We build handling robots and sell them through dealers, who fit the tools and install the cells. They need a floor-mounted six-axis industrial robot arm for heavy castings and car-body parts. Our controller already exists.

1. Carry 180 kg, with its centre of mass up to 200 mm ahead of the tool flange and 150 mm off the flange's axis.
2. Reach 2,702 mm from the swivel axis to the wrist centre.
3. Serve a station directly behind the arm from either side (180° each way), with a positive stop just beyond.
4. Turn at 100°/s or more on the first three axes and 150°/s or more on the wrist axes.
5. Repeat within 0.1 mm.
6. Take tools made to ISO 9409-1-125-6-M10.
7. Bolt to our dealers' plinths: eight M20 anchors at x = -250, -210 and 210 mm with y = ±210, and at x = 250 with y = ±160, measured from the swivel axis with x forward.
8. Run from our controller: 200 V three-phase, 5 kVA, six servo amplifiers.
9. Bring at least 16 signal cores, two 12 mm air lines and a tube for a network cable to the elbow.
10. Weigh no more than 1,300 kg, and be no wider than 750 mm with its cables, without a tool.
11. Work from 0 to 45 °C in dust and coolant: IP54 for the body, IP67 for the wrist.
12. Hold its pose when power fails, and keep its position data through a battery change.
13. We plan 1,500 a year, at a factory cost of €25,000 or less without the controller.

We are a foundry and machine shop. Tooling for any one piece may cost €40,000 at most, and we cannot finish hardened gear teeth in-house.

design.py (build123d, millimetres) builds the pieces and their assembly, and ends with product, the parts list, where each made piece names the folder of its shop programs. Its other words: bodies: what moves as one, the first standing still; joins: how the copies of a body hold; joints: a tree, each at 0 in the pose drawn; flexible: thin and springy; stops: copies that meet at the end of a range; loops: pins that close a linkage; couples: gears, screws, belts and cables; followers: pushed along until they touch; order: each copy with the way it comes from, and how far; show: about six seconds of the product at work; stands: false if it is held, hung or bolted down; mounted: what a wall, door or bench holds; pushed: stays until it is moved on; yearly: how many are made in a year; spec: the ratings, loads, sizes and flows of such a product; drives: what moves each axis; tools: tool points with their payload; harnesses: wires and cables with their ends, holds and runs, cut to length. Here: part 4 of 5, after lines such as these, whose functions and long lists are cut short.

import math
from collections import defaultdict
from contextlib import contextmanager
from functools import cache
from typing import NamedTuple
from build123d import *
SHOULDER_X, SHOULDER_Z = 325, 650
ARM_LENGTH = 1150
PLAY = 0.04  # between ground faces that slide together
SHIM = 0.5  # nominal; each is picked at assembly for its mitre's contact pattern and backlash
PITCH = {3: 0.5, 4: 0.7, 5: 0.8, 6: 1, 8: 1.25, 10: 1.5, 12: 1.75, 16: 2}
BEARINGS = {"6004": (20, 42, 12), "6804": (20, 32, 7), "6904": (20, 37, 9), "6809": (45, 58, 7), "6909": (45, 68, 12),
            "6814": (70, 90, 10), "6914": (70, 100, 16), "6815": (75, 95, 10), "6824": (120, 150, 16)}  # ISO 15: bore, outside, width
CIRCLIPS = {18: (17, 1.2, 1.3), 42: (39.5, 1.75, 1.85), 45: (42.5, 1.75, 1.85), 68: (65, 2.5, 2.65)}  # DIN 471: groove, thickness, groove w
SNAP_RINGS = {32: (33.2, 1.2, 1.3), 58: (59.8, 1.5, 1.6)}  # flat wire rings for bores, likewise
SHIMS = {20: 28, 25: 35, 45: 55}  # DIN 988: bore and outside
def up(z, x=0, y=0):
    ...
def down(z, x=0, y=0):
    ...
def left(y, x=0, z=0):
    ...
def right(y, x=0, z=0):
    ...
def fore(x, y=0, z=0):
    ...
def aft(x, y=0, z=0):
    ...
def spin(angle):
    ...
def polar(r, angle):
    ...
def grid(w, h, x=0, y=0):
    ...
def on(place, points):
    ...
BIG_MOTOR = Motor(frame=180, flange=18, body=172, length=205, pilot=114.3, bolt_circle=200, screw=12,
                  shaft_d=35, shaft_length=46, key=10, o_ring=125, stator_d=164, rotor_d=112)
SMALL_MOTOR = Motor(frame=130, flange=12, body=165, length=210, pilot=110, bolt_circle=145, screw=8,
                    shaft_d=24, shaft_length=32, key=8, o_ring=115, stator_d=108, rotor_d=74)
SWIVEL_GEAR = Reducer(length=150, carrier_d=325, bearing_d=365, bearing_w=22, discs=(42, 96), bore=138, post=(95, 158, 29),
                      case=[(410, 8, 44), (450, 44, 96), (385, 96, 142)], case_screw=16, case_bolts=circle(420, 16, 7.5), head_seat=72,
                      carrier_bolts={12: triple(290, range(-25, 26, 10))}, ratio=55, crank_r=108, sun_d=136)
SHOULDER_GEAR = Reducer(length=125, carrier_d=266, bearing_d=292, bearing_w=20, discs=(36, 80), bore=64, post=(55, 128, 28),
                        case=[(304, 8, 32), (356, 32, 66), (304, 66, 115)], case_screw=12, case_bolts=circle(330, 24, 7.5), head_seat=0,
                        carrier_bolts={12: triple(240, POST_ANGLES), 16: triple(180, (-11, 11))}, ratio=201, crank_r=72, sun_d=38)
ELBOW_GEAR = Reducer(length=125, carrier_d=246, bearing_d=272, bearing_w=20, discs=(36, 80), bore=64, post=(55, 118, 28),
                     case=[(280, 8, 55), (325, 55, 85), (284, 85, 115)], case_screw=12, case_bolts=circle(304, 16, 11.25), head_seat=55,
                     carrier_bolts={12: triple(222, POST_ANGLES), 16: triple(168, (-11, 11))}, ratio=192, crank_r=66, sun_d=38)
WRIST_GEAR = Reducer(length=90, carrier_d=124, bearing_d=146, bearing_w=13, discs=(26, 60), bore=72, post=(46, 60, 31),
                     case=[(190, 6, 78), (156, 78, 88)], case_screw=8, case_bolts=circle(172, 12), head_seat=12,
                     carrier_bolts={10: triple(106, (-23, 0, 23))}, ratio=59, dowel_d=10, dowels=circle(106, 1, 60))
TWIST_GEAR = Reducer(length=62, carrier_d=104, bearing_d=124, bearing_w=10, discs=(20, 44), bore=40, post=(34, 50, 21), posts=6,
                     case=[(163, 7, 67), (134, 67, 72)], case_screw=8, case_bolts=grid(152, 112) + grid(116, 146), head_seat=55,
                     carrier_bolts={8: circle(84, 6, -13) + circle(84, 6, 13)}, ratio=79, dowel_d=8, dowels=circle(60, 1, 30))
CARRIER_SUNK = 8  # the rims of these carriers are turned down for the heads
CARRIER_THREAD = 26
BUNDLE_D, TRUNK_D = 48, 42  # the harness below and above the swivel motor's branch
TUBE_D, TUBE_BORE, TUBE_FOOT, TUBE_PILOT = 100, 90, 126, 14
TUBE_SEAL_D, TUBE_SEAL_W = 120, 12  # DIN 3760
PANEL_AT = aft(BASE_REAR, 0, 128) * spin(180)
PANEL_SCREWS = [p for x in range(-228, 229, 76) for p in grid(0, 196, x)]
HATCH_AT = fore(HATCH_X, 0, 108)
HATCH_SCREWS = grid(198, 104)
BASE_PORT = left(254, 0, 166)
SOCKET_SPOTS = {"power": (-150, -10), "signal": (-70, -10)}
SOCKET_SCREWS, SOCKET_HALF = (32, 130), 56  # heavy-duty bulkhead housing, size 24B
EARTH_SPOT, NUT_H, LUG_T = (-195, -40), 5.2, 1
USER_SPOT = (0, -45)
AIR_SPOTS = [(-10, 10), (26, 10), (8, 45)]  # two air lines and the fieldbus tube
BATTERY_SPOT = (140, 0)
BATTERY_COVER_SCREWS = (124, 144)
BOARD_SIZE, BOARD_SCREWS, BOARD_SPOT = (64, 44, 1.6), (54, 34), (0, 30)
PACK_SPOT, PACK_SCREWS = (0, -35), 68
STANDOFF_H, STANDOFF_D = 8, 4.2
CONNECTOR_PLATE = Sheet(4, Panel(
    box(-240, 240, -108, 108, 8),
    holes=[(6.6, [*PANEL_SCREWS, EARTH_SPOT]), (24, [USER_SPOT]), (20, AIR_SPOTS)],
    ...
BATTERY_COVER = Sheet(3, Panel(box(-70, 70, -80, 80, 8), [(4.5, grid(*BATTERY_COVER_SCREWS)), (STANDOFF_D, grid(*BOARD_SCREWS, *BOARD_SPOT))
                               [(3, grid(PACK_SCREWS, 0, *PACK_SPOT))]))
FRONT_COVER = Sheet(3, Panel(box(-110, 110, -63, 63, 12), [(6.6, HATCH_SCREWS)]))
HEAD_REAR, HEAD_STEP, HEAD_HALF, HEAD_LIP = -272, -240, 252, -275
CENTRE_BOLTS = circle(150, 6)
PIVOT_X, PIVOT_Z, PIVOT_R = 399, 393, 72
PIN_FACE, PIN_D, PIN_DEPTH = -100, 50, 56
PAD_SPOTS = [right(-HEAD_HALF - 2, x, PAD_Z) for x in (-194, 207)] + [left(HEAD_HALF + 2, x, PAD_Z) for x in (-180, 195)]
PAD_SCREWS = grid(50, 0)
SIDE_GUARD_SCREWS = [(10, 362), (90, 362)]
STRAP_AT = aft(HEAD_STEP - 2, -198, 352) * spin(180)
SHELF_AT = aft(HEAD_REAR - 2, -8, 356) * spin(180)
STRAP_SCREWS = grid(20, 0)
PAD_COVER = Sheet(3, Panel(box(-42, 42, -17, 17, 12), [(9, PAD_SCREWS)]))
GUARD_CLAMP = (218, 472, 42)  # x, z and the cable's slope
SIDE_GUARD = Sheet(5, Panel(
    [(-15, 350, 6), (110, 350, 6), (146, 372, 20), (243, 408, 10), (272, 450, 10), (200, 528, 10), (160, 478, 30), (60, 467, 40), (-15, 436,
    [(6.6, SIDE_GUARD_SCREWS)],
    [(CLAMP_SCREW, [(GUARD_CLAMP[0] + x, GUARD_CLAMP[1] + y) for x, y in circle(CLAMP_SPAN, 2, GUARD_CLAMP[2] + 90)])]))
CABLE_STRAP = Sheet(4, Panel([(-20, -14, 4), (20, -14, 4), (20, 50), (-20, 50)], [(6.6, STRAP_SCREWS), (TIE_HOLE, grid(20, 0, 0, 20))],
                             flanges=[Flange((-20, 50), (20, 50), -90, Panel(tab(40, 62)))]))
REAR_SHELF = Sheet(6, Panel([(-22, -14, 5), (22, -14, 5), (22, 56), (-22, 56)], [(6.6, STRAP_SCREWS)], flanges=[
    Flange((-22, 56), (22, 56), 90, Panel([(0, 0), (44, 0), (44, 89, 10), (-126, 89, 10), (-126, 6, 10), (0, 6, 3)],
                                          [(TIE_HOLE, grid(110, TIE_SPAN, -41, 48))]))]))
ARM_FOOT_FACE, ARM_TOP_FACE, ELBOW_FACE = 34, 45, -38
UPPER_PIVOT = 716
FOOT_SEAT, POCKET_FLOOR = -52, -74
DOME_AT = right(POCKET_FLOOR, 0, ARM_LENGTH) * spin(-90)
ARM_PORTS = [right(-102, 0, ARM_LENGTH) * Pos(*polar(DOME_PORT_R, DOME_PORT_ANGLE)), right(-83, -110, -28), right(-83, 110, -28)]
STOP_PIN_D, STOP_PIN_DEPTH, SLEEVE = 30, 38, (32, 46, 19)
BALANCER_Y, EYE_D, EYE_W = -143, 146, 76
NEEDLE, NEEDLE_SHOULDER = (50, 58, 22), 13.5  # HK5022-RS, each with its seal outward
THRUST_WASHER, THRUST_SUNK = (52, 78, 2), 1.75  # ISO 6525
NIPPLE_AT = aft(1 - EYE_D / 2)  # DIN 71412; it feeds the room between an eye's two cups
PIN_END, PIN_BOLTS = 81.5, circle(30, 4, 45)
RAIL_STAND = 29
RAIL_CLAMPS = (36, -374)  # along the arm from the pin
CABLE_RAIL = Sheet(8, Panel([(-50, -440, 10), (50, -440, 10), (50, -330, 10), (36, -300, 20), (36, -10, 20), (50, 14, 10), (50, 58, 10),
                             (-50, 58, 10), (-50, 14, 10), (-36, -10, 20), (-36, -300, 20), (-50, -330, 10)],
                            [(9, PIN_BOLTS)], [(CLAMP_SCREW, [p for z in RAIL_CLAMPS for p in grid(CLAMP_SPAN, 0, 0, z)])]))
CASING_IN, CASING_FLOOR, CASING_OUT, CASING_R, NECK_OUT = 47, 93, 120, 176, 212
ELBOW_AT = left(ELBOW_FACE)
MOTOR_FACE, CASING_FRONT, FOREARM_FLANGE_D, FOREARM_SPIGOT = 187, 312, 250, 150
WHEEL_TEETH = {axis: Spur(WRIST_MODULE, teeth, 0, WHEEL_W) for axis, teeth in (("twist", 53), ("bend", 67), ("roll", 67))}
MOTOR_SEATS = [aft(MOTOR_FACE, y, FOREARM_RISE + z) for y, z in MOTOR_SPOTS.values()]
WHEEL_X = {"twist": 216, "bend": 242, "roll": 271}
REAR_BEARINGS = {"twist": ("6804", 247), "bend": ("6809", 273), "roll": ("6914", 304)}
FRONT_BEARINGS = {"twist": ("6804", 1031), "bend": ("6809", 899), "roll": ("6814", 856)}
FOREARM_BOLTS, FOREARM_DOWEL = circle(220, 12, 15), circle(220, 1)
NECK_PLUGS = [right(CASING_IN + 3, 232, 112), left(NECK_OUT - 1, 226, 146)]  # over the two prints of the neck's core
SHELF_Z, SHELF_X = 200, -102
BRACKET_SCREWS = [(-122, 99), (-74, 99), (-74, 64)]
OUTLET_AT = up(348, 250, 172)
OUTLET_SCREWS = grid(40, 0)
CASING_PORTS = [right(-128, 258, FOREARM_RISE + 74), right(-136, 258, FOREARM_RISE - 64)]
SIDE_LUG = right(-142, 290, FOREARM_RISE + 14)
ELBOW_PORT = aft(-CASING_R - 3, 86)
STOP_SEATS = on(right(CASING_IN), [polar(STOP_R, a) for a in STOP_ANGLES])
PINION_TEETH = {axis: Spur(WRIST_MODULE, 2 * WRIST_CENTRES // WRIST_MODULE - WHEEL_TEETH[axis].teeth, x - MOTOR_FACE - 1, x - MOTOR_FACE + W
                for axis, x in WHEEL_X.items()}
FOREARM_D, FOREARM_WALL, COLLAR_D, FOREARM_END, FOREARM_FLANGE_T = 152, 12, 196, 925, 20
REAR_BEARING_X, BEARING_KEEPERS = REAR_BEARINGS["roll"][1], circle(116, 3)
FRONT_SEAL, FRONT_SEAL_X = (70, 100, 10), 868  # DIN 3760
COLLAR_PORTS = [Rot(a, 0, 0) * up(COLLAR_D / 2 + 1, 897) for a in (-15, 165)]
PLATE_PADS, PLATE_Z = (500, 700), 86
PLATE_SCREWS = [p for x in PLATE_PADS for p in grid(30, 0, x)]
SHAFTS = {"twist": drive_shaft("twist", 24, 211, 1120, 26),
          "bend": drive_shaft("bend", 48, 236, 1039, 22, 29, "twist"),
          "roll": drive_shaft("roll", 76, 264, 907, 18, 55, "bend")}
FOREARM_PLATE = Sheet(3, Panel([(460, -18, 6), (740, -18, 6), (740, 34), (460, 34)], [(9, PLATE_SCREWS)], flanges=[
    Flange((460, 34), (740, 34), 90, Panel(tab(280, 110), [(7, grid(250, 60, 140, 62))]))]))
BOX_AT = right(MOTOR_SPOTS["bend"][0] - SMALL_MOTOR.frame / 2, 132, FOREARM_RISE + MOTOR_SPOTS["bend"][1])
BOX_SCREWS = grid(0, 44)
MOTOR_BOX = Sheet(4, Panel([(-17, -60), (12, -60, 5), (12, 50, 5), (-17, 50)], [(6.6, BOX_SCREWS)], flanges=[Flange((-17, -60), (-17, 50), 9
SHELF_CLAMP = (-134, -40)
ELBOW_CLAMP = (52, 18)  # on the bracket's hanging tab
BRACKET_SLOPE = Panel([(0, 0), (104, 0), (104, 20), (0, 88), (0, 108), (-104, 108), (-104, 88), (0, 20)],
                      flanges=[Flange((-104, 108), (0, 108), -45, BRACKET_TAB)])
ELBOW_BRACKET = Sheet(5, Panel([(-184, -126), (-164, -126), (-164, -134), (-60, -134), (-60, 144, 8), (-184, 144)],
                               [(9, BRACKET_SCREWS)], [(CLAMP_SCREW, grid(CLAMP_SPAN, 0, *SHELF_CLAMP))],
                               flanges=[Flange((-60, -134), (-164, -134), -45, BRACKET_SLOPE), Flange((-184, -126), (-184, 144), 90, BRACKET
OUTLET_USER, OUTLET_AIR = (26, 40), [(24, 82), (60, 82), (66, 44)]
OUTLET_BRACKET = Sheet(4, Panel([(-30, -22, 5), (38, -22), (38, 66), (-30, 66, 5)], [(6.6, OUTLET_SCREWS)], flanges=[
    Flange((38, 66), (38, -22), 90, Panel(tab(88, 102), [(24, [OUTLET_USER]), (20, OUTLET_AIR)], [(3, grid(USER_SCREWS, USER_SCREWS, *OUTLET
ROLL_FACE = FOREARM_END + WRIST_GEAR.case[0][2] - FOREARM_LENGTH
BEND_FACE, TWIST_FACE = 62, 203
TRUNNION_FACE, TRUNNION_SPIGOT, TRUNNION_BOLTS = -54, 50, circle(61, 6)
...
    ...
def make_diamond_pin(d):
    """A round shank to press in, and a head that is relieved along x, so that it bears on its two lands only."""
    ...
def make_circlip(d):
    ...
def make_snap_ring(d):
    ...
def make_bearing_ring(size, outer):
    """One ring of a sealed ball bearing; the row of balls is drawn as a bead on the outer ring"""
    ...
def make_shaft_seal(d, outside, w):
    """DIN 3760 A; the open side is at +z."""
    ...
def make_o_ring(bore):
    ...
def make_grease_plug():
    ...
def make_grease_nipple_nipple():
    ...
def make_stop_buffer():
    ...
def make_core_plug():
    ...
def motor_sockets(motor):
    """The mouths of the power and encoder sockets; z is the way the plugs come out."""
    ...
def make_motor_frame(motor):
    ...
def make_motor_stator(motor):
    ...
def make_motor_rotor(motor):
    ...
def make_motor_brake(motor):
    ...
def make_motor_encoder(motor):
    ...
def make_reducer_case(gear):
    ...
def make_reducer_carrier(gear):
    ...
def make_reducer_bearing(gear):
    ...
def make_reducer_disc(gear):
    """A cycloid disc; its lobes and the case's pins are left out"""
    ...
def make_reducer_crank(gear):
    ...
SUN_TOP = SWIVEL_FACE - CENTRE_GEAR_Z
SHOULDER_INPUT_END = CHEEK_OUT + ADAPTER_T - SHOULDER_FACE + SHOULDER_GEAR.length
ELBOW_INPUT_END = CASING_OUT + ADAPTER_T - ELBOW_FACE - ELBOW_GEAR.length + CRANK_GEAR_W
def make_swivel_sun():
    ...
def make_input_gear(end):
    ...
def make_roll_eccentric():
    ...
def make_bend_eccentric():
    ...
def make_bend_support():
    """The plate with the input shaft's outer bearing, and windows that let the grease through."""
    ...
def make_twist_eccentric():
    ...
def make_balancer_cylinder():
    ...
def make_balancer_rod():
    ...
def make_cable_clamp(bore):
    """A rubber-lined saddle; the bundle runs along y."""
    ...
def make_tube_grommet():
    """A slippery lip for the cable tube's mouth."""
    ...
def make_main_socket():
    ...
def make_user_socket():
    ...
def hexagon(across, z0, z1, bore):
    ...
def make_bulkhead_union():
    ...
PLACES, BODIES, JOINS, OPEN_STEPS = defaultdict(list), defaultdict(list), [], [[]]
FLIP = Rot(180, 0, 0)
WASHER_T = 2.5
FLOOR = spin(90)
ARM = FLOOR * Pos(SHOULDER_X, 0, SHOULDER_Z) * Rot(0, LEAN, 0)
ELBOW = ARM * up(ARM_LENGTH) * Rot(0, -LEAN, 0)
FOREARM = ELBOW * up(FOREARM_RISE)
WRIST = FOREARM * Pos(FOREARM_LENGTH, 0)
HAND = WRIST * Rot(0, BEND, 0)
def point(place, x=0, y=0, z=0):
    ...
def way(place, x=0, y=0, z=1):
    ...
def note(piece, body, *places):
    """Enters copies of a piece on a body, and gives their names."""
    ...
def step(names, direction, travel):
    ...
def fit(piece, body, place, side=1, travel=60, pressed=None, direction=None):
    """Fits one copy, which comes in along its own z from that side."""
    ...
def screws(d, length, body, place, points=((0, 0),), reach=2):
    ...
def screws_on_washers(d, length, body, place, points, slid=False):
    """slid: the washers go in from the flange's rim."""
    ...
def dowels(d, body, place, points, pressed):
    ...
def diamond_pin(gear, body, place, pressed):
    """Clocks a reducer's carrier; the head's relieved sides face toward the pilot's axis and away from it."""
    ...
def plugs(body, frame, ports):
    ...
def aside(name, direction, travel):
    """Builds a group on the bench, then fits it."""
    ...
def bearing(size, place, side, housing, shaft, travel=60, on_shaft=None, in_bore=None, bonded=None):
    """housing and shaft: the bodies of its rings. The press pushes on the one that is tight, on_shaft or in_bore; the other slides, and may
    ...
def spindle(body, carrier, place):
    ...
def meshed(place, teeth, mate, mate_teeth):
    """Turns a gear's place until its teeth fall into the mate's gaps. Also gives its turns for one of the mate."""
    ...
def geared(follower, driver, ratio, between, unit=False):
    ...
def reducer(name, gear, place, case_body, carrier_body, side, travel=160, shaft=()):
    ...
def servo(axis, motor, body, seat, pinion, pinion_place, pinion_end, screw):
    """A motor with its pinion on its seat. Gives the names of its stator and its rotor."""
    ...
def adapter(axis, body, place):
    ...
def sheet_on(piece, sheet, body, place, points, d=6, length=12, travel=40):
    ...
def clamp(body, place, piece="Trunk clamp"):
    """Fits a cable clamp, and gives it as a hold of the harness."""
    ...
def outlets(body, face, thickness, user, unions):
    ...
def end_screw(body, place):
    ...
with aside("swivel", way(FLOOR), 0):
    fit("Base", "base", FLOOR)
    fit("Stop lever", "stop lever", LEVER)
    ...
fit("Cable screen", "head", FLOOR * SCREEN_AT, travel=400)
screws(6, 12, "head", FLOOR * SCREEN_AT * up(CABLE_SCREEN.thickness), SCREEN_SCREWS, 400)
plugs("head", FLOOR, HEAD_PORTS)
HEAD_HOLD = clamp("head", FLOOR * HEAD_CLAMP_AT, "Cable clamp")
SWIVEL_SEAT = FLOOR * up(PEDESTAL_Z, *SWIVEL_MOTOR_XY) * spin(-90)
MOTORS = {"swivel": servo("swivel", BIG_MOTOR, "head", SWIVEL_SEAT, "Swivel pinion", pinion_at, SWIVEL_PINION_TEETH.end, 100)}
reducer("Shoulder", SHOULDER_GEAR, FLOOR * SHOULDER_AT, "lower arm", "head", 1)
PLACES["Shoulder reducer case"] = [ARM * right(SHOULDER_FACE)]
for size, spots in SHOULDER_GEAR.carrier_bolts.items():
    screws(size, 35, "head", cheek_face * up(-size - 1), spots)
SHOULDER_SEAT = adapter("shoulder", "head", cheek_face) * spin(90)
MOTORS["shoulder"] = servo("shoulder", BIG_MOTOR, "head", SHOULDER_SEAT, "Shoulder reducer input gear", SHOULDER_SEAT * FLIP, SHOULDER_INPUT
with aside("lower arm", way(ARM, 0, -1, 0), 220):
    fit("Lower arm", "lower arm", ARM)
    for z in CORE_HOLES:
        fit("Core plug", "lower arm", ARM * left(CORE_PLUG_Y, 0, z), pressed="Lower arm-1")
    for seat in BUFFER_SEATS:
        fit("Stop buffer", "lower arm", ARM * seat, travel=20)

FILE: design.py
screws(12, 110, "lower arm", ARM * right(FOOT_SEAT), SHOULDER_GEAR.case_bolts)

# Elbow
with aside("casing", way(ELBOW, 0, 1, 0), 220):
    fit("Elbow casing", "upper arm", ELBOW)
    screws(8, 12, "upper arm", ELBOW * SIDE_LUG)
    for seat in NECK_PLUGS:
        fit("Core plug", "upper arm", ELBOW * seat, pressed="Elbow casing-1")
    for end, seat in zip(("lower", "upper"), STOP_SEATS):
        with aside(f"{end} elbow stop", way(ELBOW * seat), 60):
            pin = fit("Stop pin", "upper arm", ELBOW * seat, pressed="Elbow casing-1")
            fit("Stop sleeve", "upper arm", ELBOW * seat, -1, 70, pressed=pin)
    reducer("Elbow", ELBOW_GEAR, ARM * up(ARM_LENGTH) * ELBOW_AT * spin(90), "upper arm", "lower arm", -1)
    PLACES["Elbow reducer case"] = [ELBOW * ELBOW_AT]
    screws(12, 50, "upper arm", ELBOW * right(ELBOW_FACE + ELBOW_GEAR.head_seat), ELBOW_GEAR.case_bolts)
for size, spots in ELBOW_GEAR.carrier_bolts.items():
    screws(size, 60, "lower arm", ARM * DOME_AT, spots)
ELBOW_SEAT = adapter("elbow", "upper arm", ELBOW * left(CASING_OUT)) * spin(-90)
MOTORS["elbow"] = servo("elbow", BIG_MOTOR, "upper arm", ELBOW_SEAT, "Elbow reducer input gear", ELBOW_SEAT * FLIP, ELBOW_INPUT_END, 30)
geared("elbow rotor", "elbow", -ELBOW_GEAR.ratio, ["Elbow reducer input gear-1", "Elbow reducer crank-1"], True)

# Forearm with its three shafts, one inside the other, and the wrist motors
SHAFT = FOREARM * fore(0)
dowels(10, "upper arm", SHAFT * up(CASING_FRONT), FOREARM_DOWEL, "Elbow casing-1")
with aside("forearm", way(SHAFT), 130):
    fit("Forearm", "upper arm", FOREARM)
    for axis, around in (("roll", "upper arm"), ("bend", "roll shaft"), ("twist", "bend shaft")):
        body, (rear_size, rear_x), (front_size, front_x) = f"{axis} shaft", REAR_BEARINGS[axis], FRONT_BEARINGS[axis]
        with aside(body, way(SHAFT), 900):
            shaft = fit(f"{axis.title()} shaft", body, SHAFT)
            bearing(front_size, SHAFT * up(front_x), 1, around, body, 150, on_shaft=shaft)
        bearing(rear_size, SHAFT * up(rear_x), -1, around, body, on_shaft=shaft)
        if axis == "roll":
            for spot in on(FOREARM * aft(rear_x), BEARING_KEEPERS):
                end_screw(around, spot)
            fit("Shaft seal", around, SHAFT * up(FRONT_SEAL_X), travel=70, pressed="Forearm-1")  # its lip clears the spline
        else:
            seat = BEARINGS[rear_size][1]
            fit(f"Snap ring {seat}", around, SHAFT * up(rear_x - SNAP_RINGS[seat][1]), -1)
        fit(f"{axis.title()} gear", body, SHAFT * up(WHEEL_X[axis]), -1)
        d = SHAFTS[axis].outside[0][0]
        fit(f"Circlip {d}", body, SHAFT * up(WHEEL_X[axis] - CIRCLIPS[d][1]), -1)
screws_on_washers(12, 40, "upper arm", SHAFT * up(CASING_FRONT + FOREARM_FLANGE_T), FOREARM_BOLTS, slid=True)
WRIST_SEATS = {}
for (axis, teeth), seat, sockets, screw in zip(PINION_TEETH.items(), MOTOR_SEATS, (0, 180, 0), (20, 50, 80)):
    WRIST_SEATS[axis] = ELBOW * seat * spin(sockets)
    pinion_at, turns = meshed(ELBOW * seat * FLIP, teeth.teeth, SHAFT, WHEEL_TEETH[axis].teeth)
    MOTORS[axis] = servo(axis, SMALL_MOTOR, "upper arm", WRIST_SEATS[axis], f"{axis.title()} pinion", pinion_at, teeth.end, screw)
    spindle(f"{axis} shaft", "upper arm", SHAFT * up(WHEEL_X[axis]))
    geared(f"{axis} rotor", f"{axis} shaft", turns, [f"{axis.title()} pinion-1", f"{axis.title()} gear-1"])


def mitre_on_bearing(body, place, around, bonded=None):
    """A twist mitre with its shim."""
    mitre = fit("Twist mitre", body, place)
    fit("Shim 20", body, place * up(MITRE_BEARINGS[0] - SHIM), travel=80)
    bearing("6004", place * up(MITRE_BEARINGS[0]), 1, around, body, 80, on_shaft=mitre, bonded=bonded)
    fit("Mitre spacer", body, place, travel=80)
    return mitre


def mitre_in_housing(body, place, housing, around, pressed=None):
    mitre = mitre_on_bearing(body, place, around)
    fit(housing, around, place, travel=80, pressed=pressed)
    bearing("6004", place * up(MITRE_BEARINGS[1]), 1, around, body, on_shaft=mitre)


# Roll: the wrist base with its two driving mitres and the reducer slides onto the shafts
ASTERN, ROLL = WRIST * aft(0), WRIST * aft(ROLL_FACE)
with aside("wrist base", way(SHAFT), 260):
    fit("Wrist base", "wrist", WRIST)
    with aside("cartridge", way(ASTERN), 230):
        fit("Bend mitre", "bend shaft", ASTERN)
        fit("Shim 45", "bend shaft", ASTERN * up(CARTRIDGE_BEARINGS[0] - SHIM), travel=150)
        bearing("6909", ASTERN * up(CARTRIDGE_BEARINGS[0]), 1, "wrist", "bend shaft", 150, on_shaft="Bend mitre-1")
        fit("Bevel cartridge", "wrist", ASTERN, travel=150, pressed="Wrist base-1")
        bearing("6909", ASTERN * up(CARTRIDGE_BEARINGS[1]), 1, "wrist", "bend shaft", 100, on_shaft="Bend mitre-1")
        fit("Shim 45", "bend shaft", ASTERN * up(CARTRIDGE_CLIP - SHIM), travel=80)
        fit("Circlip 45", "bend shaft", ASTERN * up(CARTRIDGE_CLIP), travel=80)
        fit("Bend coupling", "bend shaft", ASTERN, travel=80, pressed="Bend mitre-1")
        with aside("twist driver", way(ASTERN, z=-1), 120):
            driver = mitre_on_bearing("twist shaft", ASTERN, "bend shaft", bonded="Bend mitre-1")
            bearing("6904", ASTERN * up(MITRE_BEARINGS[1]), 1, "bend shaft", "twist shaft", on_shaft=driver)
            fit("Twist coupling", "twist shaft", ASTERN, pressed=driver)
    diamond_pin(WRIST_GEAR, "wrist", ROLL, "Wrist base-1")
    reducer("Wrist", WRIST_GEAR, ROLL, "upper arm", "wrist", 1, 40, note("Roll reducer eccentric", "roll shaft", ROLL))
    screws(10, 100, "wrist", ROLL * up(WRIST_GEAR.length - CARRIER_SUNK), WRIST_GEAR.carrier_bolts[10])
screws(8, 80, "upper arm", ROLL * down(WRIST_GEAR.head_seat), WRIST_GEAR.case_bolts)
geared("roll shaft", "roll", -WRIST_GEAR.ratio, ["Roll reducer eccentric-1", "Wrist reducer carrier-1"], True)

# Bend: the yoke runs on the trunnion on the right and on the reducer on the left
AXLE, axle_turns = meshed(WRIST * right(0), SMALL_MITRE.teeth, ASTERN, SMALL_MITRE.teeth)
IDLER, idler_turns = meshed(HAND * right(0, *IDLER_XZ), IDLER_TEETH.teeth, AXLE, SIDE_TEETH.teeth)
CROSS, cross_turns = meshed(HAND * right(0, CROSS_X), SIDE_TEETH.teeth, IDLER, IDLER_TEETH.teeth)
INPUT, input_turns = meshed(HAND * fore(CROSS_X), SMALL_MITRE.teeth, CROSS, SMALL_MITRE.teeth)
WHEEL, wheel_turns = meshed(WRIST * left(0), BIG_MITRE.teeth, ASTERN, BIG_MITRE.teeth)
BEND_AT, TWIST_AT = WRIST * left(BEND_FACE), HAND * aft(TWIST_FACE)
with aside("yoke", way(SHAFT), 220):
    fit("Wrist yoke", "hand", HAND)
    plugs("hand", HAND, BARREL_PORTS)
with aside("trunnion", way(AXLE), 110):
    mitre_in_housing("twist axle", AXLE, "Trunnion", "wrist")
PLACES["Trunnion"] = [WRIST * right(0)]
screws(5, 30, "wrist", WRIST * right(-74), TRUNNION_BOLTS)
fit("Trunnion seal", "hand", HAND * TRUNNION_SHOULDER * up(-TRUNNION_SEAL[2]), pressed="Wrist yoke-1")
bearing("6815", HAND * TRUNNION_SHOULDER, 1, "hand", "wrist", in_bore="Wrist yoke-1")
for spot in on(HAND * right(GEAR_FLOOR), TRUNNION_KEEPERS):
    end_screw("hand", spot)
diamond_pin(WRIST_GEAR, "wrist", BEND_AT, "Wrist base-1")
with aside("bend drive", way(WHEEL), 90):
    reducer("Wrist", WRIST_GEAR, BEND_AT, "hand", "wrist", 1, shaft=note("Bend reducer eccentric", "bend wheel", WHEEL * up(BEND_FACE)))
    fit("Bend housing", "hand", HAND * left(0), travel=90)
    screws(8, 80, "hand", BEND_AT * down(WRIST_GEAR.head_seat), WRIST_GEAR.case_bolts)
    with aside("bend wheel", way(WHEEL, z=-1), 110):
        fit("Bend wheel", "bend wheel", WHEEL)
        fit("Shim 25", "bend wheel", WHEEL * up(BEND_FACE - SHIM), travel=100)
    fit("Large washer", "bend wheel", WHEEL * up(BEND_WHEEL_END))
    screws(10, 20, "bend wheel", WHEEL * up(BEND_WHEEL_END + WASHER_T))
screws(10, 100, "wrist", BEND_AT * up(WRIST_GEAR.length - CARRIER_SUNK), WRIST_GEAR.carrier_bolts[10])
screws_on_washers(8, 80, "hand", HAND * left(HOUSING_END - RING_SUNK), RING_BOLTS)
fit("Bend reducer support", "hand", BEND_AT)
fit("Bend cover", "hand", HAND * left(HOUSING_END))
screws(5, 16, "hand", HAND * left(HOUSING_END + 7), LID_SCREWS)
spindle("bend wheel", "wrist", WHEEL)
geared("bend wheel", "bend", WRIST_GEAR.ratio + 1, ["Bend reducer eccentric-1", "Bend reducer support-1"], True)
geared("bend shaft", "bend wheel", -1 / wheel_turns, ["Bend mitre-1", "Bend wheel-1"])  # the shaft's axis points ahead, its mitre's astern

# Twist: three spur gears under the cover, a second mitre pair, the reducer and the flange
with aside("cross shaft", way(CROSS), 110):
    mitre_in_housing("cross shaft", CROSS, "Cross sleeve", "hand", "Wrist yoke-1")
for spot in on(HAND * right(-CROSS_END), CROSS_KEEPERS):
    end_screw("hand", spot)
for body, place in (("twist axle", AXLE), ("cross shaft", CROSS)):
    fit("Side gear", body, place)
    end_screw(body, place * up(MITRE_SOCKET.end))
fit("Idler post", "hand", IDLER, pressed="Wrist yoke-1")
with aside("idler", way(IDLER), 40):
    fit("Idler gear", "idler", IDLER)
    bearing("6904", IDLER * up(IDLER_TEETH.start), -1, "idler", "hand", in_bore="Idler gear-1")
    fit("Support ring", "hand", IDLER * up(IDLER_RIB[0]))
    bearing("6904", IDLER * up(IDLER_RIB[1]), 1, "idler", "hand", in_bore="Idler gear-1")
fit("Idler washer", "hand", IDLER * up(IDLER_END))
screws(8, 45, "hand", IDLER * up(IDLER_END + WASHER_T))
COVER = HAND * right(COVER_FACE)
fit("Gear cover", "hand", COVER)
screws(5, 16, "hand", COVER * up(COVER_T - 1), COVER_SCREWS)

with aside("twist drive", way(INPUT), 60):
    reducer("Twist", TWIST_GEAR, TWIST_AT, "hand", "flange", 1, shaft=note("Twist reducer eccentric", "twist input", INPUT))
    with aside("twist input", way(INPUT, z=-1), 90):
        fit("Twist mitre", "twist input", INPUT)
        fit("Shim 20", "twist input", INPUT * up(MITRE_BEARINGS[0] - SHIM), travel=80)
    end_screw("twist input", INPUT * up(MITRE_SOCKET.end))
    with aside("flange", way(INPUT), 40):
        fit("Tool flange", "flange", HAND * fore(TWIST_FACE))
        diamond_pin(TWIST_GEAR, "flange", TWIST_AT, "Tool flange-1")
    screws(8, 65, "flange", TWIST_AT * up(TWIST_GEAR.length - CARRIER_SUNK), TWIST_GEAR.carrier_bolts[8])
screws(8, 25, "hand", TWIST_AT * down(TWIST_GEAR.head_seat), TWIST_GEAR.case_bolts, 90)
for body, place in (("twist axle", AXLE), ("idler", IDLER), ("cross shaft", CROSS), ("twist input", INPUT)):
    spindle(body, "hand", place * up(MITRE_NECK))  # the axle lies on the bend axis; its angle too counts from the hand
geared("twist input", "twist", -TWIST_GEAR.ratio, ["Twist reducer eccentric-1", "Twist reducer carrier-1"], True)
geared("cross shaft", "twist input", 1 / input_turns, ["Twist mitre-3", "Twist mitre-4"])
geared("idler", "cross shaft", 1 / cross_turns, ["Idler gear-1", "Side gear-2"])
geared("twist axle", "idler", 1 / idler_turns, ["Side gear-1", "Idler gear-1"])
geared("twist shaft", "twist axle", -1 / axle_turns, ["Twist mitre-1", "Twist mitre-2"])

# Balancer
LOWER_PIN, UPPER_PIN = FLOOR * right(PIN_FACE, PIVOT_X, PIVOT_Z), ARM * right(PIN_FACE, 0, UPPER_PIVOT)
STRUT = (LOWER_PIN.position - UPPER_PIN.position).normalized()
UPPER_EYE, LOWER_EYE = (Plane(point(pin, z=PIN_FACE - BALANCER_Y), STRUT * side, way(pin)).location for pin, side in ((UPPER_PIN, 1), (LOWER_PIN, -1)))
fit("Balancer pin", "head", LOWER_PIN, pressed="Turning head-1")
fit("Balancer pin", "lower arm", UPPER_PIN, pressed="Lower arm-1")
EYES = {"balancer cylinder": UPPER_EYE, "balancer rod": LOWER_EYE}
with aside("balancer", way(UPPER_PIN), 100):
    step(note("Balancer cylinder", "balancer cylinder", UPPER_EYE) + note("Balancer rod", "balancer rod", LOWER_EYE), None, 0)
    for body, eye in EYES.items():
        fit("Grease nipple", body, eye * NIPPLE_AT, travel=12)
        for face in (up, down):
            fit("Needle bearing", body, eye * face(0) * up(NEEDLE_SHOULDER), pressed=f"{body.capitalize()}-1")
            fit("Thrust washer", body, eye * face(0) * up(EYE_W / 2 - THRUST_SUNK))
fit("Pin cap", "head", LOWER_PIN * up(PIN_END))
screws(8, 20, "head", LOWER_PIN * up(PIN_END + 4), PIN_BOLTS)
fit("Rail spacer", "lower arm", UPPER_PIN * up(PIN_END))

# Guards, brackets and clamps along the harness
RAIL = UPPER_PIN * up(PIN_END + RAIL_STAND)
sheet_on("Cable rail", CABLE_RAIL, "lower arm", RAIL, PIN_BOLTS, 8, 50)
RAIL_HOLDS = [clamp("lower arm", RAIL * Pos(0, z, CABLE_RAIL.thickness)) for z in RAIL_CLAMPS]
for spot in PAD_SPOTS:
    sheet_on("Pad cover", PAD_COVER, "head", FLOOR * spot, PAD_SCREWS, 8, 12)
with aside("side guard", way(FLOOR, 0, -1, 0), 90):
    fit("Side guard", "head", FLOOR * right(HEAD_LIP))
    GUARD_HOLD = clamp("head", FLOOR * left(HEAD_LIP, *GUARD_CLAMP[:2]) * spin(-90 - GUARD_CLAMP[2]))
screws(6, 12, "head", FLOOR * right(HEAD_LIP - SIDE_GUARD.thickness), SIDE_GUARD_SCREWS)
sheet_on("Cable strap", CABLE_STRAP, "head", FLOOR * STRAP_AT, STRAP_SCREWS)
sheet_on("Rear shelf", REAR_SHELF, "head", FLOOR * SHELF_AT, STRAP_SCREWS, length=16)
sheet_on("Motor box", MOTOR_BOX, "upper arm", ELBOW * BOX_AT, BOX_SCREWS, travel=160)
BRACKET = ELBOW * up(SHELF_Z)
sheet_on("Elbow bracket", ELBOW_BRACKET, "upper arm", BRACKET, BRACKET_SCREWS, 8, 16)
gauge = ELBOW_BRACKET.thickness
hanging_tab = BRACKET * flange_place(ELBOW_BRACKET.panel.flanges[0], gauge) * flange_place(BRACKET_SLOPE.flanges[0], gauge)
ELBOW_HOLD = clamp("upper arm", hanging_tab * Pos(*ELBOW_CLAMP, gauge) * spin(180))
SHELF_HOLD = clamp("upper arm", BRACKET * Pos(*SHELF_CLAMP, gauge))
OUTLET = ELBOW * OUTLET_AT * flange_place(OUTLET_BRACKET.panel.flanges[0], OUTLET_BRACKET.thickness) * FLIP
sheet_on("Outlet bracket", OUTLET_BRACKET, "upper arm", ELBOW * OUTLET_AT, OUTLET_SCREWS)
outlets("upper arm", OUTLET, OUTLET_BRACKET.thickness, (OUTLET_USER[0], -OUTLET_USER[1]), [(x, -y) for x, y in OUTLET_AIR])
sheet_on("Forearm plate", FOREARM_PLATE, "upper arm", FOREARM * up(PLATE_Z), PLATE_SCREWS, 8, 12)

# Connector plate, encoder battery, covers and grease plugs
PANEL = FLOOR * PANEL_AT * up(CONNECTOR_PLATE.thickness)
with aside("connector plate", way(PANEL), 60):
    fit("Connector plate", "base", FLOOR * PANEL_AT)
    for kind, spot in SOCKET_SPOTS.items():
        fit(f"{kind.title()} socket", "base", PANEL * Pos(*spot))
        screws(4, 8, "base", PANEL * Pos(*spot, 4), grid(*SOCKET_SCREWS))
    outlets("base", PANEL, CONNECTOR_PLATE.thickness, USER_SPOT, AIR_SPOTS)
    screws(6, 16, "base", PANEL, [EARTH_SPOT])
    EARTH = PANEL * down(-CONNECTOR_PLATE.thickness - NUT_H, *EARTH_SPOT)
    for z in (-NUT_H, LUG_T):  # the earth wire's lug lies between two nuts
        fit("Earth nut", "base", EARTH * up(z), travel=20)
screws(6, 12, "base", PANEL, PANEL_SCREWS)
LID = PANEL * Pos(*BATTERY_SPOT)
BOARD, PACK = LID * down(-STANDOFF_H + BATTERY_COVER.thickness, *BOARD_SPOT), LID * down(0, *PACK_SPOT)
with aside("battery", way(PANEL), 60):
    fit("Battery cover", "base", LID)
    for spot in on(BOARD * up(-STANDOFF_H), grid(*BOARD_SCREWS)):
        fit("Standoff", "base", spot, pressed="Battery cover-1")
    fit("Battery board", "base", BOARD)
    screws(3, 6, "base", BOARD * up(BOARD_SIZE[2]), grid(*BOARD_SCREWS))
    fit("Battery pack", "base", PACK)
    screws(3, 6, "base", PACK * up(3), grid(PACK_SCREWS, 0))
screws(4, 8, "base", LID * up(BATTERY_COVER.thickness), grid(*BATTERY_COVER_SCREWS))
sheet_on("Front cover", FRONT_COVER, "base", FLOOR * HATCH_AT, HATCH_SCREWS)
plugs("base", FLOOR, [BASE_PORT])
plugs("lower arm", ARM, ARM_PORTS)
plugs("upper arm", ELBOW, [*CASING_PORTS, ELBOW_PORT])
plugs("upper arm", FOREARM, COLLAR_PORTS)
plugs("wrist", WRIST, [NOSE_PORT])
plugs("hand", HAND, [right(COVER_FACE) * COVER_PORT, left(HOUSING_END) * LID_PORT])


# ================================================================ Harness
# The amplifiers, the brake relays and the stop circuit are in the controller's cabinet; a stop opens the contactor and drops all brakes.
# 200 V three-phase from six amplifiers, by the power socket: swivel, shoulder and elbow 33 A (84 for seconds) on 10 mm2 and its 40 A contacts;
# the wrist 14 A (35) on 4 mm2 and its 16 A contacts. All six at these currents give off 27 W a metre, and warm the bundle's core by 32 K.
# The amplifiers limit the currents, and the cabinet fuses each supply. Each motor has its earth core, and the socket's earth contact goes to the base's stud.
# 24 V from the brake relays, by the power socket: 1.3 A to each large brake and 0.6 A to each small one, on 0.75 mm2.
# 5 V, 0.15 A and a serial pair from the axis board to each encoder, by the signal socket and a screened cable.
# 3.6 V, 0.1 mA through the battery board's fuse to each encoder. The user's 24 V signals, two air lines and a fieldbus tube end on the elbow casing.

def breakout(frame, at, along):
    return {"at": point(frame, *at), "along": way(frame, *along)}


def led(frame, *points):
    return [point(frame, *p) for p in points]


def mouth(copy, kind, place, **more):
    return {"on": copy, "by": kind, "at": place.position, "out": way(place), "row": way(place, 0, 1, 0), **more}


def sleeved(*via, colour="grey"):
    return {"via": via, "cover": f"{colour} sleeve"}


POWER_INSERT = PANEL * down(-22, *SOCKET_SPOTS["power"])
ENDS = {"heavy": mouth("Connector plate-1", "heavy-duty 12", POWER_INSERT * Pos(0, 24), drawn="Power socket-1", amps=40, mm2=10),
        "light": mouth("Connector plate-1", "heavy-duty 24", POWER_INSERT * Pos(0, -20), drawn="Power socket-1", amps=16, mm2=4),
        "signal": mouth("Connector plate-1", "heavy-duty", PANEL * down(-22, *SOCKET_SPOTS["signal"]), drawn="Signal socket-1", amps=10),
        "user in": mouth("Connector plate-1", "M23", PANEL * down(-12, *USER_SPOT), drawn="User socket-2"),
        "user out": mouth("Outlet bracket-1", "M23", OUTLET * FLIP * up(12, *OUTLET_USER), drawn="User socket-1"),
        "backup": {"board": "Battery board-1", "ref": "J3"}}
WIRES, CONTACTS = [], {"heavy": iter(range(1, 13)), "light": iter(range(1, 25))}
# The user's 18 cores run as two thin cables, which bear the bends at swivel and elbow
CABLES = [{"kind": "9x0.5 robot torsion cable", "from": "user in", "to": "user out",
           "cores": [[f"USER{k}", str(k), str(k), "black", 0.5] for k in range(first, first + 9)]} for first in (1, 10)]
for k, (axis, seat) in enumerate({"swivel": SWIVEL_SEAT, "shoulder": SHOULDER_SEAT, "elbow": ELBOW_SEAT, **WRIST_SEATS}.items()):
    large, frame, net = axis not in WRIST_SEATS, MOTORS[axis][0].replace("stator", "frame"), axis.upper()
    power, encoder = (seat * place for place in motor_sockets(BIG_MOTOR if large else SMALL_MOTOR))
    ENDS[f"{axis} motor"] = mouth(frame, "M40" if large else "M23", power, keyed=f"insert turned to position {k + 1}")
    ENDS[f"{axis} encoder"] = mouth(frame.replace("frame", "encoder") if large else frame, "M17" if large else "M12", encoder, keyed=f"coding {k + 1}")
    size, contacts, amps, brake = ("10 mm2", "heavy", 33, 1.3) if large else ("4 mm2", "light", 14, 0.6)
    leads = [("U", f"{size} red", contacts, amps), ("V", f"{size} white", contacts, amps), ("W", f"{size} blue", contacts, amps),
             ("PE", f"{size} green-yellow", contacts, 0), ("BRAKE+", "0.75 mm2 brown", "light", brake), ("BRAKE-", "0.75 mm2 black", "light", brake)]
    WIRES += [[f"{net}_{name}", f"{end}.{next(CONTACTS[end])}", f"{axis} motor.{pin}", f"{wire} silicone torsion flex 600 V", load]
              for pin, (name, wire, end, load) in enumerate(leads, 1)]
    WIRES += [[name, f"backup.{2 * k + pin}", f"{axis} encoder.{4 + pin}", f"AWG24 {colour} torsion flex", 0.001]
              for pin, name, colour in ((1, "BAT+", "red"), (2, "BAT-", "black"))]
    CABLES.append({"kind": "4x0.34 screened twisted-pair robot torsion cable", "from": "signal", "to": f"{axis} encoder",
                   "cores": [[f"{net}_{name}", str(4 * k + pin), str(pin), colour, 0.15]
                             for pin, (name, colour) in enumerate((("5V", "red"), ("0V", "black"), ("DATA+", "blue"), ("DATA-", "white")), 1)]})
for k, (below, above) in enumerate(zip(AIR_SPOTS, OUTLET_AIR), 1):
    ENDS[f"tube {k} in"] = mouth(f"Bulkhead union-{k + 3}", "fitting", PANEL * down(-22, *below))
    ENDS[f"tube {k} out"] = mouth(f"Bulkhead union-{k}", "fitting", OUTLET * FLIP * up(22, *above))
    CABLES.append({"kind": "grey soft PA12 hose 12x9, to 100 C", "d": 12, "from": f"tube {k} in", "to": f"tube {k} out"})

HOLDS = {"box": breakout(FLOOR, (-290, 0, 44), (1, 0, 0)), "floor": FLOOR_HOLD, "head": HEAD_HOLD,
         "rib": breakout(FLOOR, (-222, 96, 530), (-1, -0.2, -0.3)),
         "strap": {"tie": "Cable strap-1", **breakout(FLOOR, (-212, -196, 433), (1, -0.8, 0))},
         "deck": breakout(FLOOR, (-120, -236, 428), (1, -0.1, -0.1)),
         "swivel fork": breakout(FLOOR, (-100, -295, 565), (-1, 0, 0.8)), "shoulder fork": breakout(FLOOR, (240, 305, 400), (1, 0, 0)),
         "guard": GUARD_HOLD, "rail foot": RAIL_HOLDS[1], "rail top": RAIL_HOLDS[0], "elbow": ELBOW_HOLD,
         "slope": breakout(ELBOW, (-92, -190, 218), (-0.6, 0.7, 0.4)), "shelf": SHELF_HOLD,
         "first fork": breakout(ELBOW, (-134, 0, 235), (0, 1, 0)), "second fork": breakout(ELBOW, (-134, 70, 245), (0, 1, 0.2)),
         "elbow fork": breakout(ELBOW, (-70, 268, 258), (1, 0.6, -0.1)), "outlet fork": breakout(ELBOW, (150, 202, 418), (1, 0, 0))}
RUNS = [sleeved("heavy", 228, "box"), sleeved("light", 250, "box"), ["signal", 190, "box"], ["user in", 165, "box"], sleeved("backup", 280, "box"),
        ["tube 1 in", 180, "box"], ["tube 2 in", 185, "box"], ["tube 3 in", 205, "box"],
        # between the two clamps the cores lie greased and untied in the sleeve, so that each takes the swivel's twist over its whole length
        sleeved("box", 66, "floor", 1310,
                *led(FLOOR, (-125, -60, 44), (0, -160, 44), (130, -90, 44), (95, 10, 52), (0, 0, 150), (0, 0, 420), (-10, 30, 540), (-80, 88, 560)), "head", 51, "rib"),
        sleeved("rib", 688, *led(FLOOR, (-262, 100, 485), (-190, 92, 440), (-60, 110, 445), (45, 180, 468), (58, 270, 468)), "shoulder fork"),
        sleeved("shoulder fork", 115, "shoulder motor", colour="black"), sleeved("shoulder fork", 175, "shoulder encoder", colour="black"),
        sleeved("rib", 395, *led(FLOOR, (-288, 30, 480), (-285, -100, 452)), "strap", 102, "deck"),
        sleeved("deck", 210, *led(FLOOR, (-50, -265, 485)), "swivel fork"),
        sleeved("swivel fork", 100, "swivel motor"), sleeved("swivel fork", 185, "swivel encoder"),
        sleeved("deck", 352, *led(FLOOR, (80, -243, 412)), "guard", 570, *led(FLOOR, (305, -248, 605), (280, -248, 692), (190, -248, 742)), "rail foot",
                411, "rail top", 510, *led(ELBOW, (190, -249, -150), (75, -250, -105), (6, -250, -10)), "elbow", 170, "slope", 168, "shelf", 40, "first fork"),
        sleeved("slope", 290, *led(ELBOW, (-50, -172, 212), (-25, -160, 300)), "bend motor", colour="black"),
        sleeved("slope", 255, *led(ELBOW, (-45, -185, 212), (-15, -172, 280)), "bend encoder", colour="black"),
        sleeved("first fork", 71, "second fork"), sleeved("second fork", 445, *led(ELBOW, (-90, 195, 310), (40, 208, 400)), "outlet fork", colour="black"),
        *(sleeved(*via, colour="black") for via in (
            ("first fork", 135, "roll motor"), ("first fork", 160, "roll encoder"), ("second fork", 205, "twist motor"), ("second fork", 250, "twist encoder"),
            ("second fork", 225, "elbow fork"), ("elbow fork", 105, "elbow motor"), ("elbow fork", 180, "elbow encoder"))),
        ["outlet fork", 140, "user out"], ["outlet fork", 129, "tube 1 out"], ["outlet fork", 131, "tube 2 out"], ["outlet fork", 133, "tube 3 out"]]
HARNESSES = [{"name": "Arm", "after": "Forearm plate-1", "ends": ENDS, "holds": HOLDS, "runs": RUNS, "wires": WIRES, "cables": CABLES},
             {"name": "Earth link", "after": "Earth nut-1", "runs": [["socket", 130, "stud"]],
              "ends": {"socket": mouth("Power socket-1", "ferrule", POWER_INSERT * Pos(0, -49)),
                       "stud": {"on": "Earth nut-1", "by": "ring M6", "at": EARTH.position, "out": way(FLOOR), "row": way(EARTH)}},
              "wires": [["PE", "socket.1", "stud.1", "10 mm2 green-yellow silicone flex", 0]]},
             {"name": "Battery lead", "after": "Battery pack-1", "runs": [["pack", 70, "board"]],
              "ends": {"pack": mouth("Battery pack-1", "lead", PACK * up(19, -12, -8)), "board": {"board": "Battery board-1", "ref": "J1"}},
              "wires": [["PACK1", "pack.1", "board.1", "AWG24 red", 0.001], ["BAT-", "pack.2", "board.2", "AWG24 black", 0.001]]}]


# ================================================================ Product

BLUE, DARK, BLACK = "#0b4fd0 paint", "#23282a paint", "#101012 paint"
GEAR_STEEL, SHAFT_STEEL, PLAIN_STEEL, SHEET_STEEL = "case-hardening steel 16MnCr5", "alloy steel 42CrMo4", "steel C45", "mild steel S235"


def made(material, finish, *names):
    return {name: {"folder": name.lower().replace(" ", "_"), "material": material, "finish": finish} for name in names}


def bought(name, finish, grams, material="steel", threads=()):
    return {"bought": name, "finish": finish, "material": material, "grams": grams, **({"threads": list(threads)} if threads else {})}


def threads(d, places, depth, male=False, pitch=0):
    return [{"male": male, "d": d, "pitch": pitch or PITCH[d], "from": place.position, "to": point(place, z=-depth)} for place in places]


def motor_pieces(size, motor, name, grams):
    side = threads(6, on(fore(motor.frame / 2, 0, MOTOR_FACE - BOX_AT.position.X), grid(44, 0)), 12) if motor is SMALL_MOTOR else ()
    parts = [("frame", BLACK, "aluminium", side), ("stator", "copper", "steel", ()), ("rotor", "bright steel", "steel", threads(8, [down(-motor.shaft_length)], 25)),
             ("brake", "zinc steel", "steel", ()), ("encoder", BLACK, "aluminium", ()), ("bearing", "ground steel", "bearing steel", ())]
    return {**{f"{size} motor {part}": bought(name, finish, g, material, tapped_holes) for (part, finish, material, tapped_holes), g in zip(parts, grams)},
            f"{size} motor O-ring": {"bought": f"ORING {motor.o_ring}x3", "material": "rubber NBR"}}


def reducer_pieces(prefix, gear, name, finish, grams, inputs):
    case = () if gear.head_seat else threads(gear.case_screw, on(up(gear.case[1][2]), gear.case_bolts), gear.case[1][2] - gear.case[1][1])
    carrier = [t for d, points in gear.carrier_bolts.items() for t in threads(d, on(down(0), points), CARRIER_THREAD + 3) if gear in (SHOULDER_GEAR, ELBOW_GEAR)]
    parts = [("case", finish, case), ("carrier", "blackened steel", carrier), ("bearing", "ground steel", ()), ("disc", "ground steel", ()), ("crank", "ground steel", ())]
    sun = threads(8, on(down(SUN_TOP), CENTRE_BOLTS), 13) if gear is SWIVEL_GEAR else ()
    return {**{f"{prefix} reducer {part}": bought(name, look, g, threads=holes) for (part, look, holes), g in zip(parts, grams)},
            **{piece: bought(name, "ground steel", g, threads=sun) for piece, g in inputs.items()}}


def hinge(name, carrier, body, place, low, high, pose=0):
    return {"name": name, "type": "hinge", "on": carrier, "moves": body, "at": place.position, "axis": way(place), "range": [low - pose, high - pose]}


def strut_length(lean):
    return math.dist((PIVOT_X - SHOULDER_X, PIVOT_Z - SHOULDER_Z), polar(UPPER_PIVOT, 90 - lean))


def copies(piece, shape):
    return [place * shape for place in PLACES[piece]]


if __name__ == "__main__":
    assembly = Compound(children=[
        *copies("Base", make_base()),  # Base
        *copies("Stop lever", make_stop_lever()),  # Stop lever
        *copies("Lever bush", make_lever_bush()),  # Lever bush
        *copies("Swivel reducer sun", make_swivel_sun()),  # Swivel reducer sun
        *copies("Swivel reducer case", make_reducer_case(SWIVEL_GEAR)),  # Swivel reducer case
        *copies("Swivel reducer carrier", make_reducer_carrier(SWIVEL_GEAR)),  # Swivel reducer carrier
        *copies("Swivel reducer bearing", make_reducer_bearing(SWIVEL_GEAR)),  # Swivel reducer bearing
        *copies("Swivel reducer disc", make_reducer_disc(SWIVEL_GEAR)),  # Swivel reducer disc
        *copies("Swivel reducer crank", make_reducer_crank(SWIVEL_GEAR)),  # Swivel reducer crank
        *copies("Centre gear", make_centre_gear()),  # Centre gear
        *copies("Bearing 6824 outer ring", make_bearing_ring("6824", outer=True)),  # Bearing 6824 outer ring
        *copies("Bearing 6824 inner ring", make_bearing_ring("6824", outer=False)),  # Bearing 6824 inner ring
        *copies("Turning head", make_turning_head()),  # Turning head
        *copies("Stop dog", make_stop_dog()),  # Stop dog
        *copies("Sump cover", make_sump_cover()),  # Sump cover
        *copies("Tube seal", make_shaft_seal(TUBE_D, TUBE_SEAL_D, TUBE_SEAL_W)),  # Tube seal
        *copies("Floor plate", make_floor_plate()),  # Floor plate
        *copies("Glide liner", make_glide_liner()),  # Glide liner
        *copies("Cable clamp", make_cable_clamp(BUNDLE_D)),  # Cable clamp
        *copies("Cable tube", make_cable_tube()),  # Cable tube
        *copies("Tube grommet", make_tube_grommet()),  # Tube grommet
        *copies("Cable screen", make_cable_screen()),  # Cable screen
        *copies("Grease plug", make_grease_plug()),  # Grease plug
        *copies("Large motor stator", make_motor_stator(BIG_MOTOR)),  # Large motor stator
        *copies("Large motor rotor", make_motor_rotor(BIG_MOTOR)),  # Large motor rotor
        *copies("Large motor frame", make_motor_frame(BIG_MOTOR)),  # Large motor frame
        *copies("Large motor brake", make_motor_brake(BIG_MOTOR)),  # Large motor brake
        *copies("Large motor encoder", make_motor_encoder(BIG_MOTOR)),  # Large motor encoder
        *copies("Large motor bearing", ring(2 * BIG_MOTOR.shaft_d + 2, BIG_MOTOR.shaft_d + PLAY, 0, 14)),  # Large motor bearing
        *copies("Large motor O-ring", make_o_ring(BIG_MOTOR.o_ring)),  # Large motor O-ring
        *copies("Swivel pinion", make_swivel_pinion()),  # Swivel pinion
        *copies("Shoulder reducer case", make_reducer_case(SHOULDER_GEAR)),  # Shoulder reducer case
        *copies("Shoulder reducer carrier", make_reducer_carrier(SHOULDER_GEAR)),  # Shoulder reducer carrier
        *copies("Shoulder reducer bearing", make_reducer_bearing(SHOULDER_GEAR)),  # Shoulder reducer bearing
        *copies("Shoulder reducer disc", make_reducer_disc(SHOULDER_GEAR)),  # Shoulder reducer disc
        *copies("Shoulder reducer crank", make_reducer_crank(SHOULDER_GEAR)),  # Shoulder reducer crank

        *copies("Motor adapter", make_motor_adapter()),  # Motor adapter
        *copies("Input seal", make_shaft_seal(60, 80, 8)),  # Input seal
        *copies("Shoulder reducer input gear", make_input_gear(SHOULDER_INPUT_END)),  # Shoulder reducer input gear
        *copies("Lower arm", make_lower_arm()),  # Lower arm
        *copies("Core plug", make_core_plug()),  # Core plug
        *copies("Stop buffer", make_stop_buffer()),  # Stop buffer
        *copies("Stop pin", make_stop_pin()),  # Stop pin
        *copies("Stop sleeve", make_washer(*SLEEVE)),  # Stop sleeve
        *copies("Elbow casing", make_elbow_casing()),  # Elbow casing
        *copies("Elbow reducer case", make_reducer_case(ELBOW_GEAR)),  # Elbow reducer case
        *copies("Elbow reducer carrier", make_reducer_carrier(ELBOW_GEAR)),  # Elbow reducer carrier
        *copies("Elbow reducer bearing", make_reducer_bearing(ELBOW_GEAR)),  # Elbow reducer bearing
        *copies("Elbow reducer disc", make_reducer_disc(ELBOW_GEAR)),  # Elbow reducer disc
        *copies("Elbow reducer crank", make_reducer_crank(ELBOW_GEAR)),  # Elbow reducer crank
        *copies("Elbow reducer input gear", make_input_gear(ELBOW_INPUT_END)),  # Elbow reducer input gear
        *copies("Forearm", make_forearm()),  # Forearm
        *copies("Shaft seal", make_shaft_seal(*FRONT_SEAL)),  # Shaft seal
        *copies("Bearing 6914 outer ring", make_bearing_ring("6914", outer=True)),  # Bearing 6914 outer ring
        *copies("Bearing 6914 inner ring", make_bearing_ring("6914", outer=False)),  # Bearing 6914 inner ring
        *copies("End washer", make_washer(5.3, 24, WASHER_T)),  # End washer
        *copies("Roll shaft", make_roll_shaft()),  # Roll shaft
        *copies("Circlip 68", make_circlip(68)),  # Circlip 68
        *copies("Roll gear", make_roll_gear()),  # Roll gear
        *copies("Bearing 6809 outer ring", make_bearing_ring("6809", outer=True)),  # Bearing 6809 outer ring
        *copies("Bearing 6809 inner ring", make_bearing_ring("6809", outer=False)),  # Bearing 6809 inner ring
        *copies("Bend shaft", make_bend_shaft()),  # Bend shaft
        *copies("Circlip 45", make_circlip(45)),  # Circlip 45
        *copies("Circlip 42", make_circlip(42)),  # Circlip 42
        *copies("Snap ring 58", make_snap_ring(58)),  # Snap ring 58
        *copies("Snap ring 32", make_snap_ring(32)),  # Snap ring 32
        *copies("Bend gear", make_bend_gear()),  # Bend gear
        *copies("Bearing 6804 outer ring", make_bearing_ring("6804", outer=True)),  # Bearing 6804 outer ring
        *copies("Bearing 6804 inner ring", make_bearing_ring("6804", outer=False)),  # Bearing 6804 inner ring
        *copies("Twist shaft", make_twist_shaft()),  # Twist shaft
        *copies("Circlip 18", make_circlip(18)),  # Circlip 18
        *copies("Twist gear", make_twist_gear()),  # Twist gear
        *copies("Small motor stator", make_motor_stator(SMALL_MOTOR)),  # Small motor stator
        *copies("Small motor rotor", make_motor_rotor(SMALL_MOTOR)),  # Small motor rotor
        *copies("Small motor frame", make_motor_frame(SMALL_MOTOR)),  # Small motor frame
        *copies("Small motor brake", make_motor_brake(SMALL_MOTOR)),  # Small motor brake
        *copies("Small motor encoder", make_motor_encoder(SMALL_MOTOR)),  # Small motor encoder
        *copies("Small motor bearing", ring(2 * SMALL_MOTOR.shaft_d + 2, SMALL_MOTOR.shaft_d + PLAY, 0, 14)),  # Small motor bearing
        *copies("Small motor O-ring", make_o_ring(SMALL_MOTOR.o_ring)),  # Small motor O-ring
        *copies("Twist pinion", make_twist_pinion()),  # Twist pinion
        *copies("Bend pinion", make_bend_pinion()),  # Bend pinion
        *copies("Roll pinion", make_roll_pinion()),  # Roll pinion
        *copies("Wrist base", make_wrist_base()),  # Wrist base
        *copies("Bend mitre", make_bend_mitre()),  # Bend mitre
        *copies("Twist mitre", make_twist_mitre()),  # Twist mitre
        *copies("Mitre spacer", make_mitre_spacer()),  # Mitre spacer
        *copies("Shim 20", make_washer(20.1, SHIMS[20], SHIM)),  # Shim 20
        *copies("Shim 25", make_washer(25.1, SHIMS[25], SHIM)),  # Shim 25
        *copies("Shim 45", make_washer(45.1, SHIMS[45], SHIM)),  # Shim 45
        *copies("Bearing 6904 outer ring", make_bearing_ring("6904", outer=True)),  # Bearing 6904 outer ring
        *copies("Bearing 6904 inner ring", make_bearing_ring("6904", outer=False)),  # Bearing 6904 inner ring
        *copies("Bearing 6004 outer ring", make_bearing_ring("6004", outer=True)),  # Bearing 6004 outer ring
        *copies("Bearing 6004 inner ring", make_bearing_ring("6004", outer=False)),  # Bearing 6004 inner ring
        *copies("Twist coupling", make_twist_coupling()),  # Twist coupling
        *copies("Bearing 6909 outer ring", make_bearing_ring("6909", outer=True)),  # Bearing 6909 outer ring
        *copies("Bearing 6909 inner ring", make_bearing_ring("6909", outer=False)),  # Bearing 6909 inner ring
        *copies("Bevel cartridge", make_bevel_cartridge()),  # Bevel cartridge
        *copies("Bend coupling", make_bend_coupling()),  # Bend coupling
        *copies("Dowel 10", make_dowel(10)),  # Dowel 10
        *copies("Diamond pin 10", make_diamond_pin(10)),  # Diamond pin 10
        *copies("Roll reducer eccentric", make_roll_eccentric()),  # Roll reducer eccentric
        *copies("Wrist reducer case", make_reducer_case(WRIST_GEAR)),  # Wrist reducer case
        *copies("Wrist reducer carrier", make_reducer_carrier(WRIST_GEAR)),  # Wrist reducer carrier
        *copies("Wrist reducer bearing", make_reducer_bearing(WRIST_GEAR)),  # Wrist reducer bearing
        *copies("Wrist reducer disc", make_reducer_disc(WRIST_GEAR)),  # Wrist reducer disc
        *copies("Wrist yoke", make_wrist_yoke()),  # Wrist yoke
        *copies("Trunnion", make_trunnion()),  # Trunnion
        *copies("Trunnion seal", make_shaft_seal(*TRUNNION_SEAL)),  # Trunnion seal
        *copies("Bearing 6815 outer ring", make_bearing_ring("6815", outer=True)),  # Bearing 6815 outer ring
        *copies("Bearing 6815 inner ring", make_bearing_ring("6815", outer=False)),  # Bearing 6815 inner ring
        *copies("Bearing 6814 outer ring", make_bearing_ring("6814", outer=True)),  # Bearing 6814 outer ring
        *copies("Bearing 6814 inner ring", make_bearing_ring("6814", outer=False)),  # Bearing 6814 inner ring
        *copies("Bend reducer eccentric", make_bend_eccentric()),  # Bend reducer eccentric
        *copies("Bend housing", make_bend_housing()),  # Bend housing
        *copies("Bend wheel", make_bend_wheel()),  # Bend wheel
        *copies("Large washer", make_washer(10.5, 34, WASHER_T)),  # Large washer
        *copies("Bend reducer support", make_bend_support()),  # Bend reducer support
        *copies("Bend cover", make_bend_cover()),  # Bend cover
        *copies("Cross sleeve", make_cross_sleeve()),  # Cross sleeve
        *copies("Side gear", make_side_gear()),  # Side gear
        *copies("Idler post", make_idler_post()),  # Idler post
        *copies("Idler gear", make_idler_gear()),  # Idler gear
        *copies("Support ring", make_washer(20.1, SHIMS[20], IDLER_RIB[1] - IDLER_RIB[0])),  # Support ring
        *copies("Idler washer", make_washer(8.4, 24, WASHER_T)),  # Idler washer
        *copies("Gear cover", make_gear_cover()),  # Gear cover
        *copies("Twist reducer eccentric", make_twist_eccentric()),  # Twist reducer eccentric
        *copies("Twist reducer case", make_reducer_case(TWIST_GEAR)),  # Twist reducer case
        *copies("Twist reducer carrier", make_reducer_carrier(TWIST_GEAR)),  # Twist reducer carrier
        *copies("Twist reducer bearing", make_reducer_bearing(TWIST_GEAR)),  # Twist reducer bearing
        *copies("Twist reducer disc", make_reducer_disc(TWIST_GEAR)),  # Twist reducer disc
        *copies("Tool flange", make_tool_flange()),  # Tool flange
        *copies("Diamond pin 8", make_diamond_pin(8)),  # Diamond pin 8
        *copies("Balancer pin", make_balancer_pin()),  # Balancer pin
        *copies("Balancer cylinder", make_balancer_cylinder()),  # Balancer cylinder
        *copies("Balancer rod", make_balancer_rod()),  # Balancer rod
        *copies("Needle bearing", ring(NEEDLE[1], NEEDLE[0], 0, NEEDLE[2])),  # Needle bearing
        *copies("Thrust washer", make_washer(*THRUST_WASHER)),  # Thrust washer
        *copies("Grease nipple", make_grease_nipple_nipple()),  # Grease nipple
        *copies("Pin cap", make_pin_cap()),  # Pin cap
        *copies("Rail spacer", make_rail_spacer()),  # Rail spacer
        *copies("Cable rail", make_cable_rail()),  # Cable rail
        *copies("Trunk clamp", make_cable_clamp(TRUNK_D)),  # Trunk clamp
        *copies("Pad cover", make_pad_cover()),  # Pad cover
        *copies("Side guard", make_side_guard()),  # Side guard
        *copies("Cable strap", make_cable_strap()),  # Cable strap
        *copies("Rear shelf", make_rear_shelf()),  # Rear shelf
        *copies("Motor box", make_motor_box()),  # Motor box
        *copies("Elbow bracket", make_elbow_bracket()),  # Elbow bracket
        *copies("Outlet bracket", make_outlet_bracket()),  # Outlet bracket
        *copies("User socket", make_user_socket()),  # User socket
        *copies("Bulkhead union", make_bulkhead_union()),  # Bulkhead union
        *copies("Lock nut", hexagon(24, 0, 3, 20)),  # Lock nut
        *copies("Forearm plate", make_forearm_plate()),  # Forearm plate
        *copies("Connector plate", make_connector_plate()),  # Connector plate
        *copies("Power socket", make_main_socket()),  # Power socket
        *copies("Signal socket", make_main_socket()),  # Signal socket
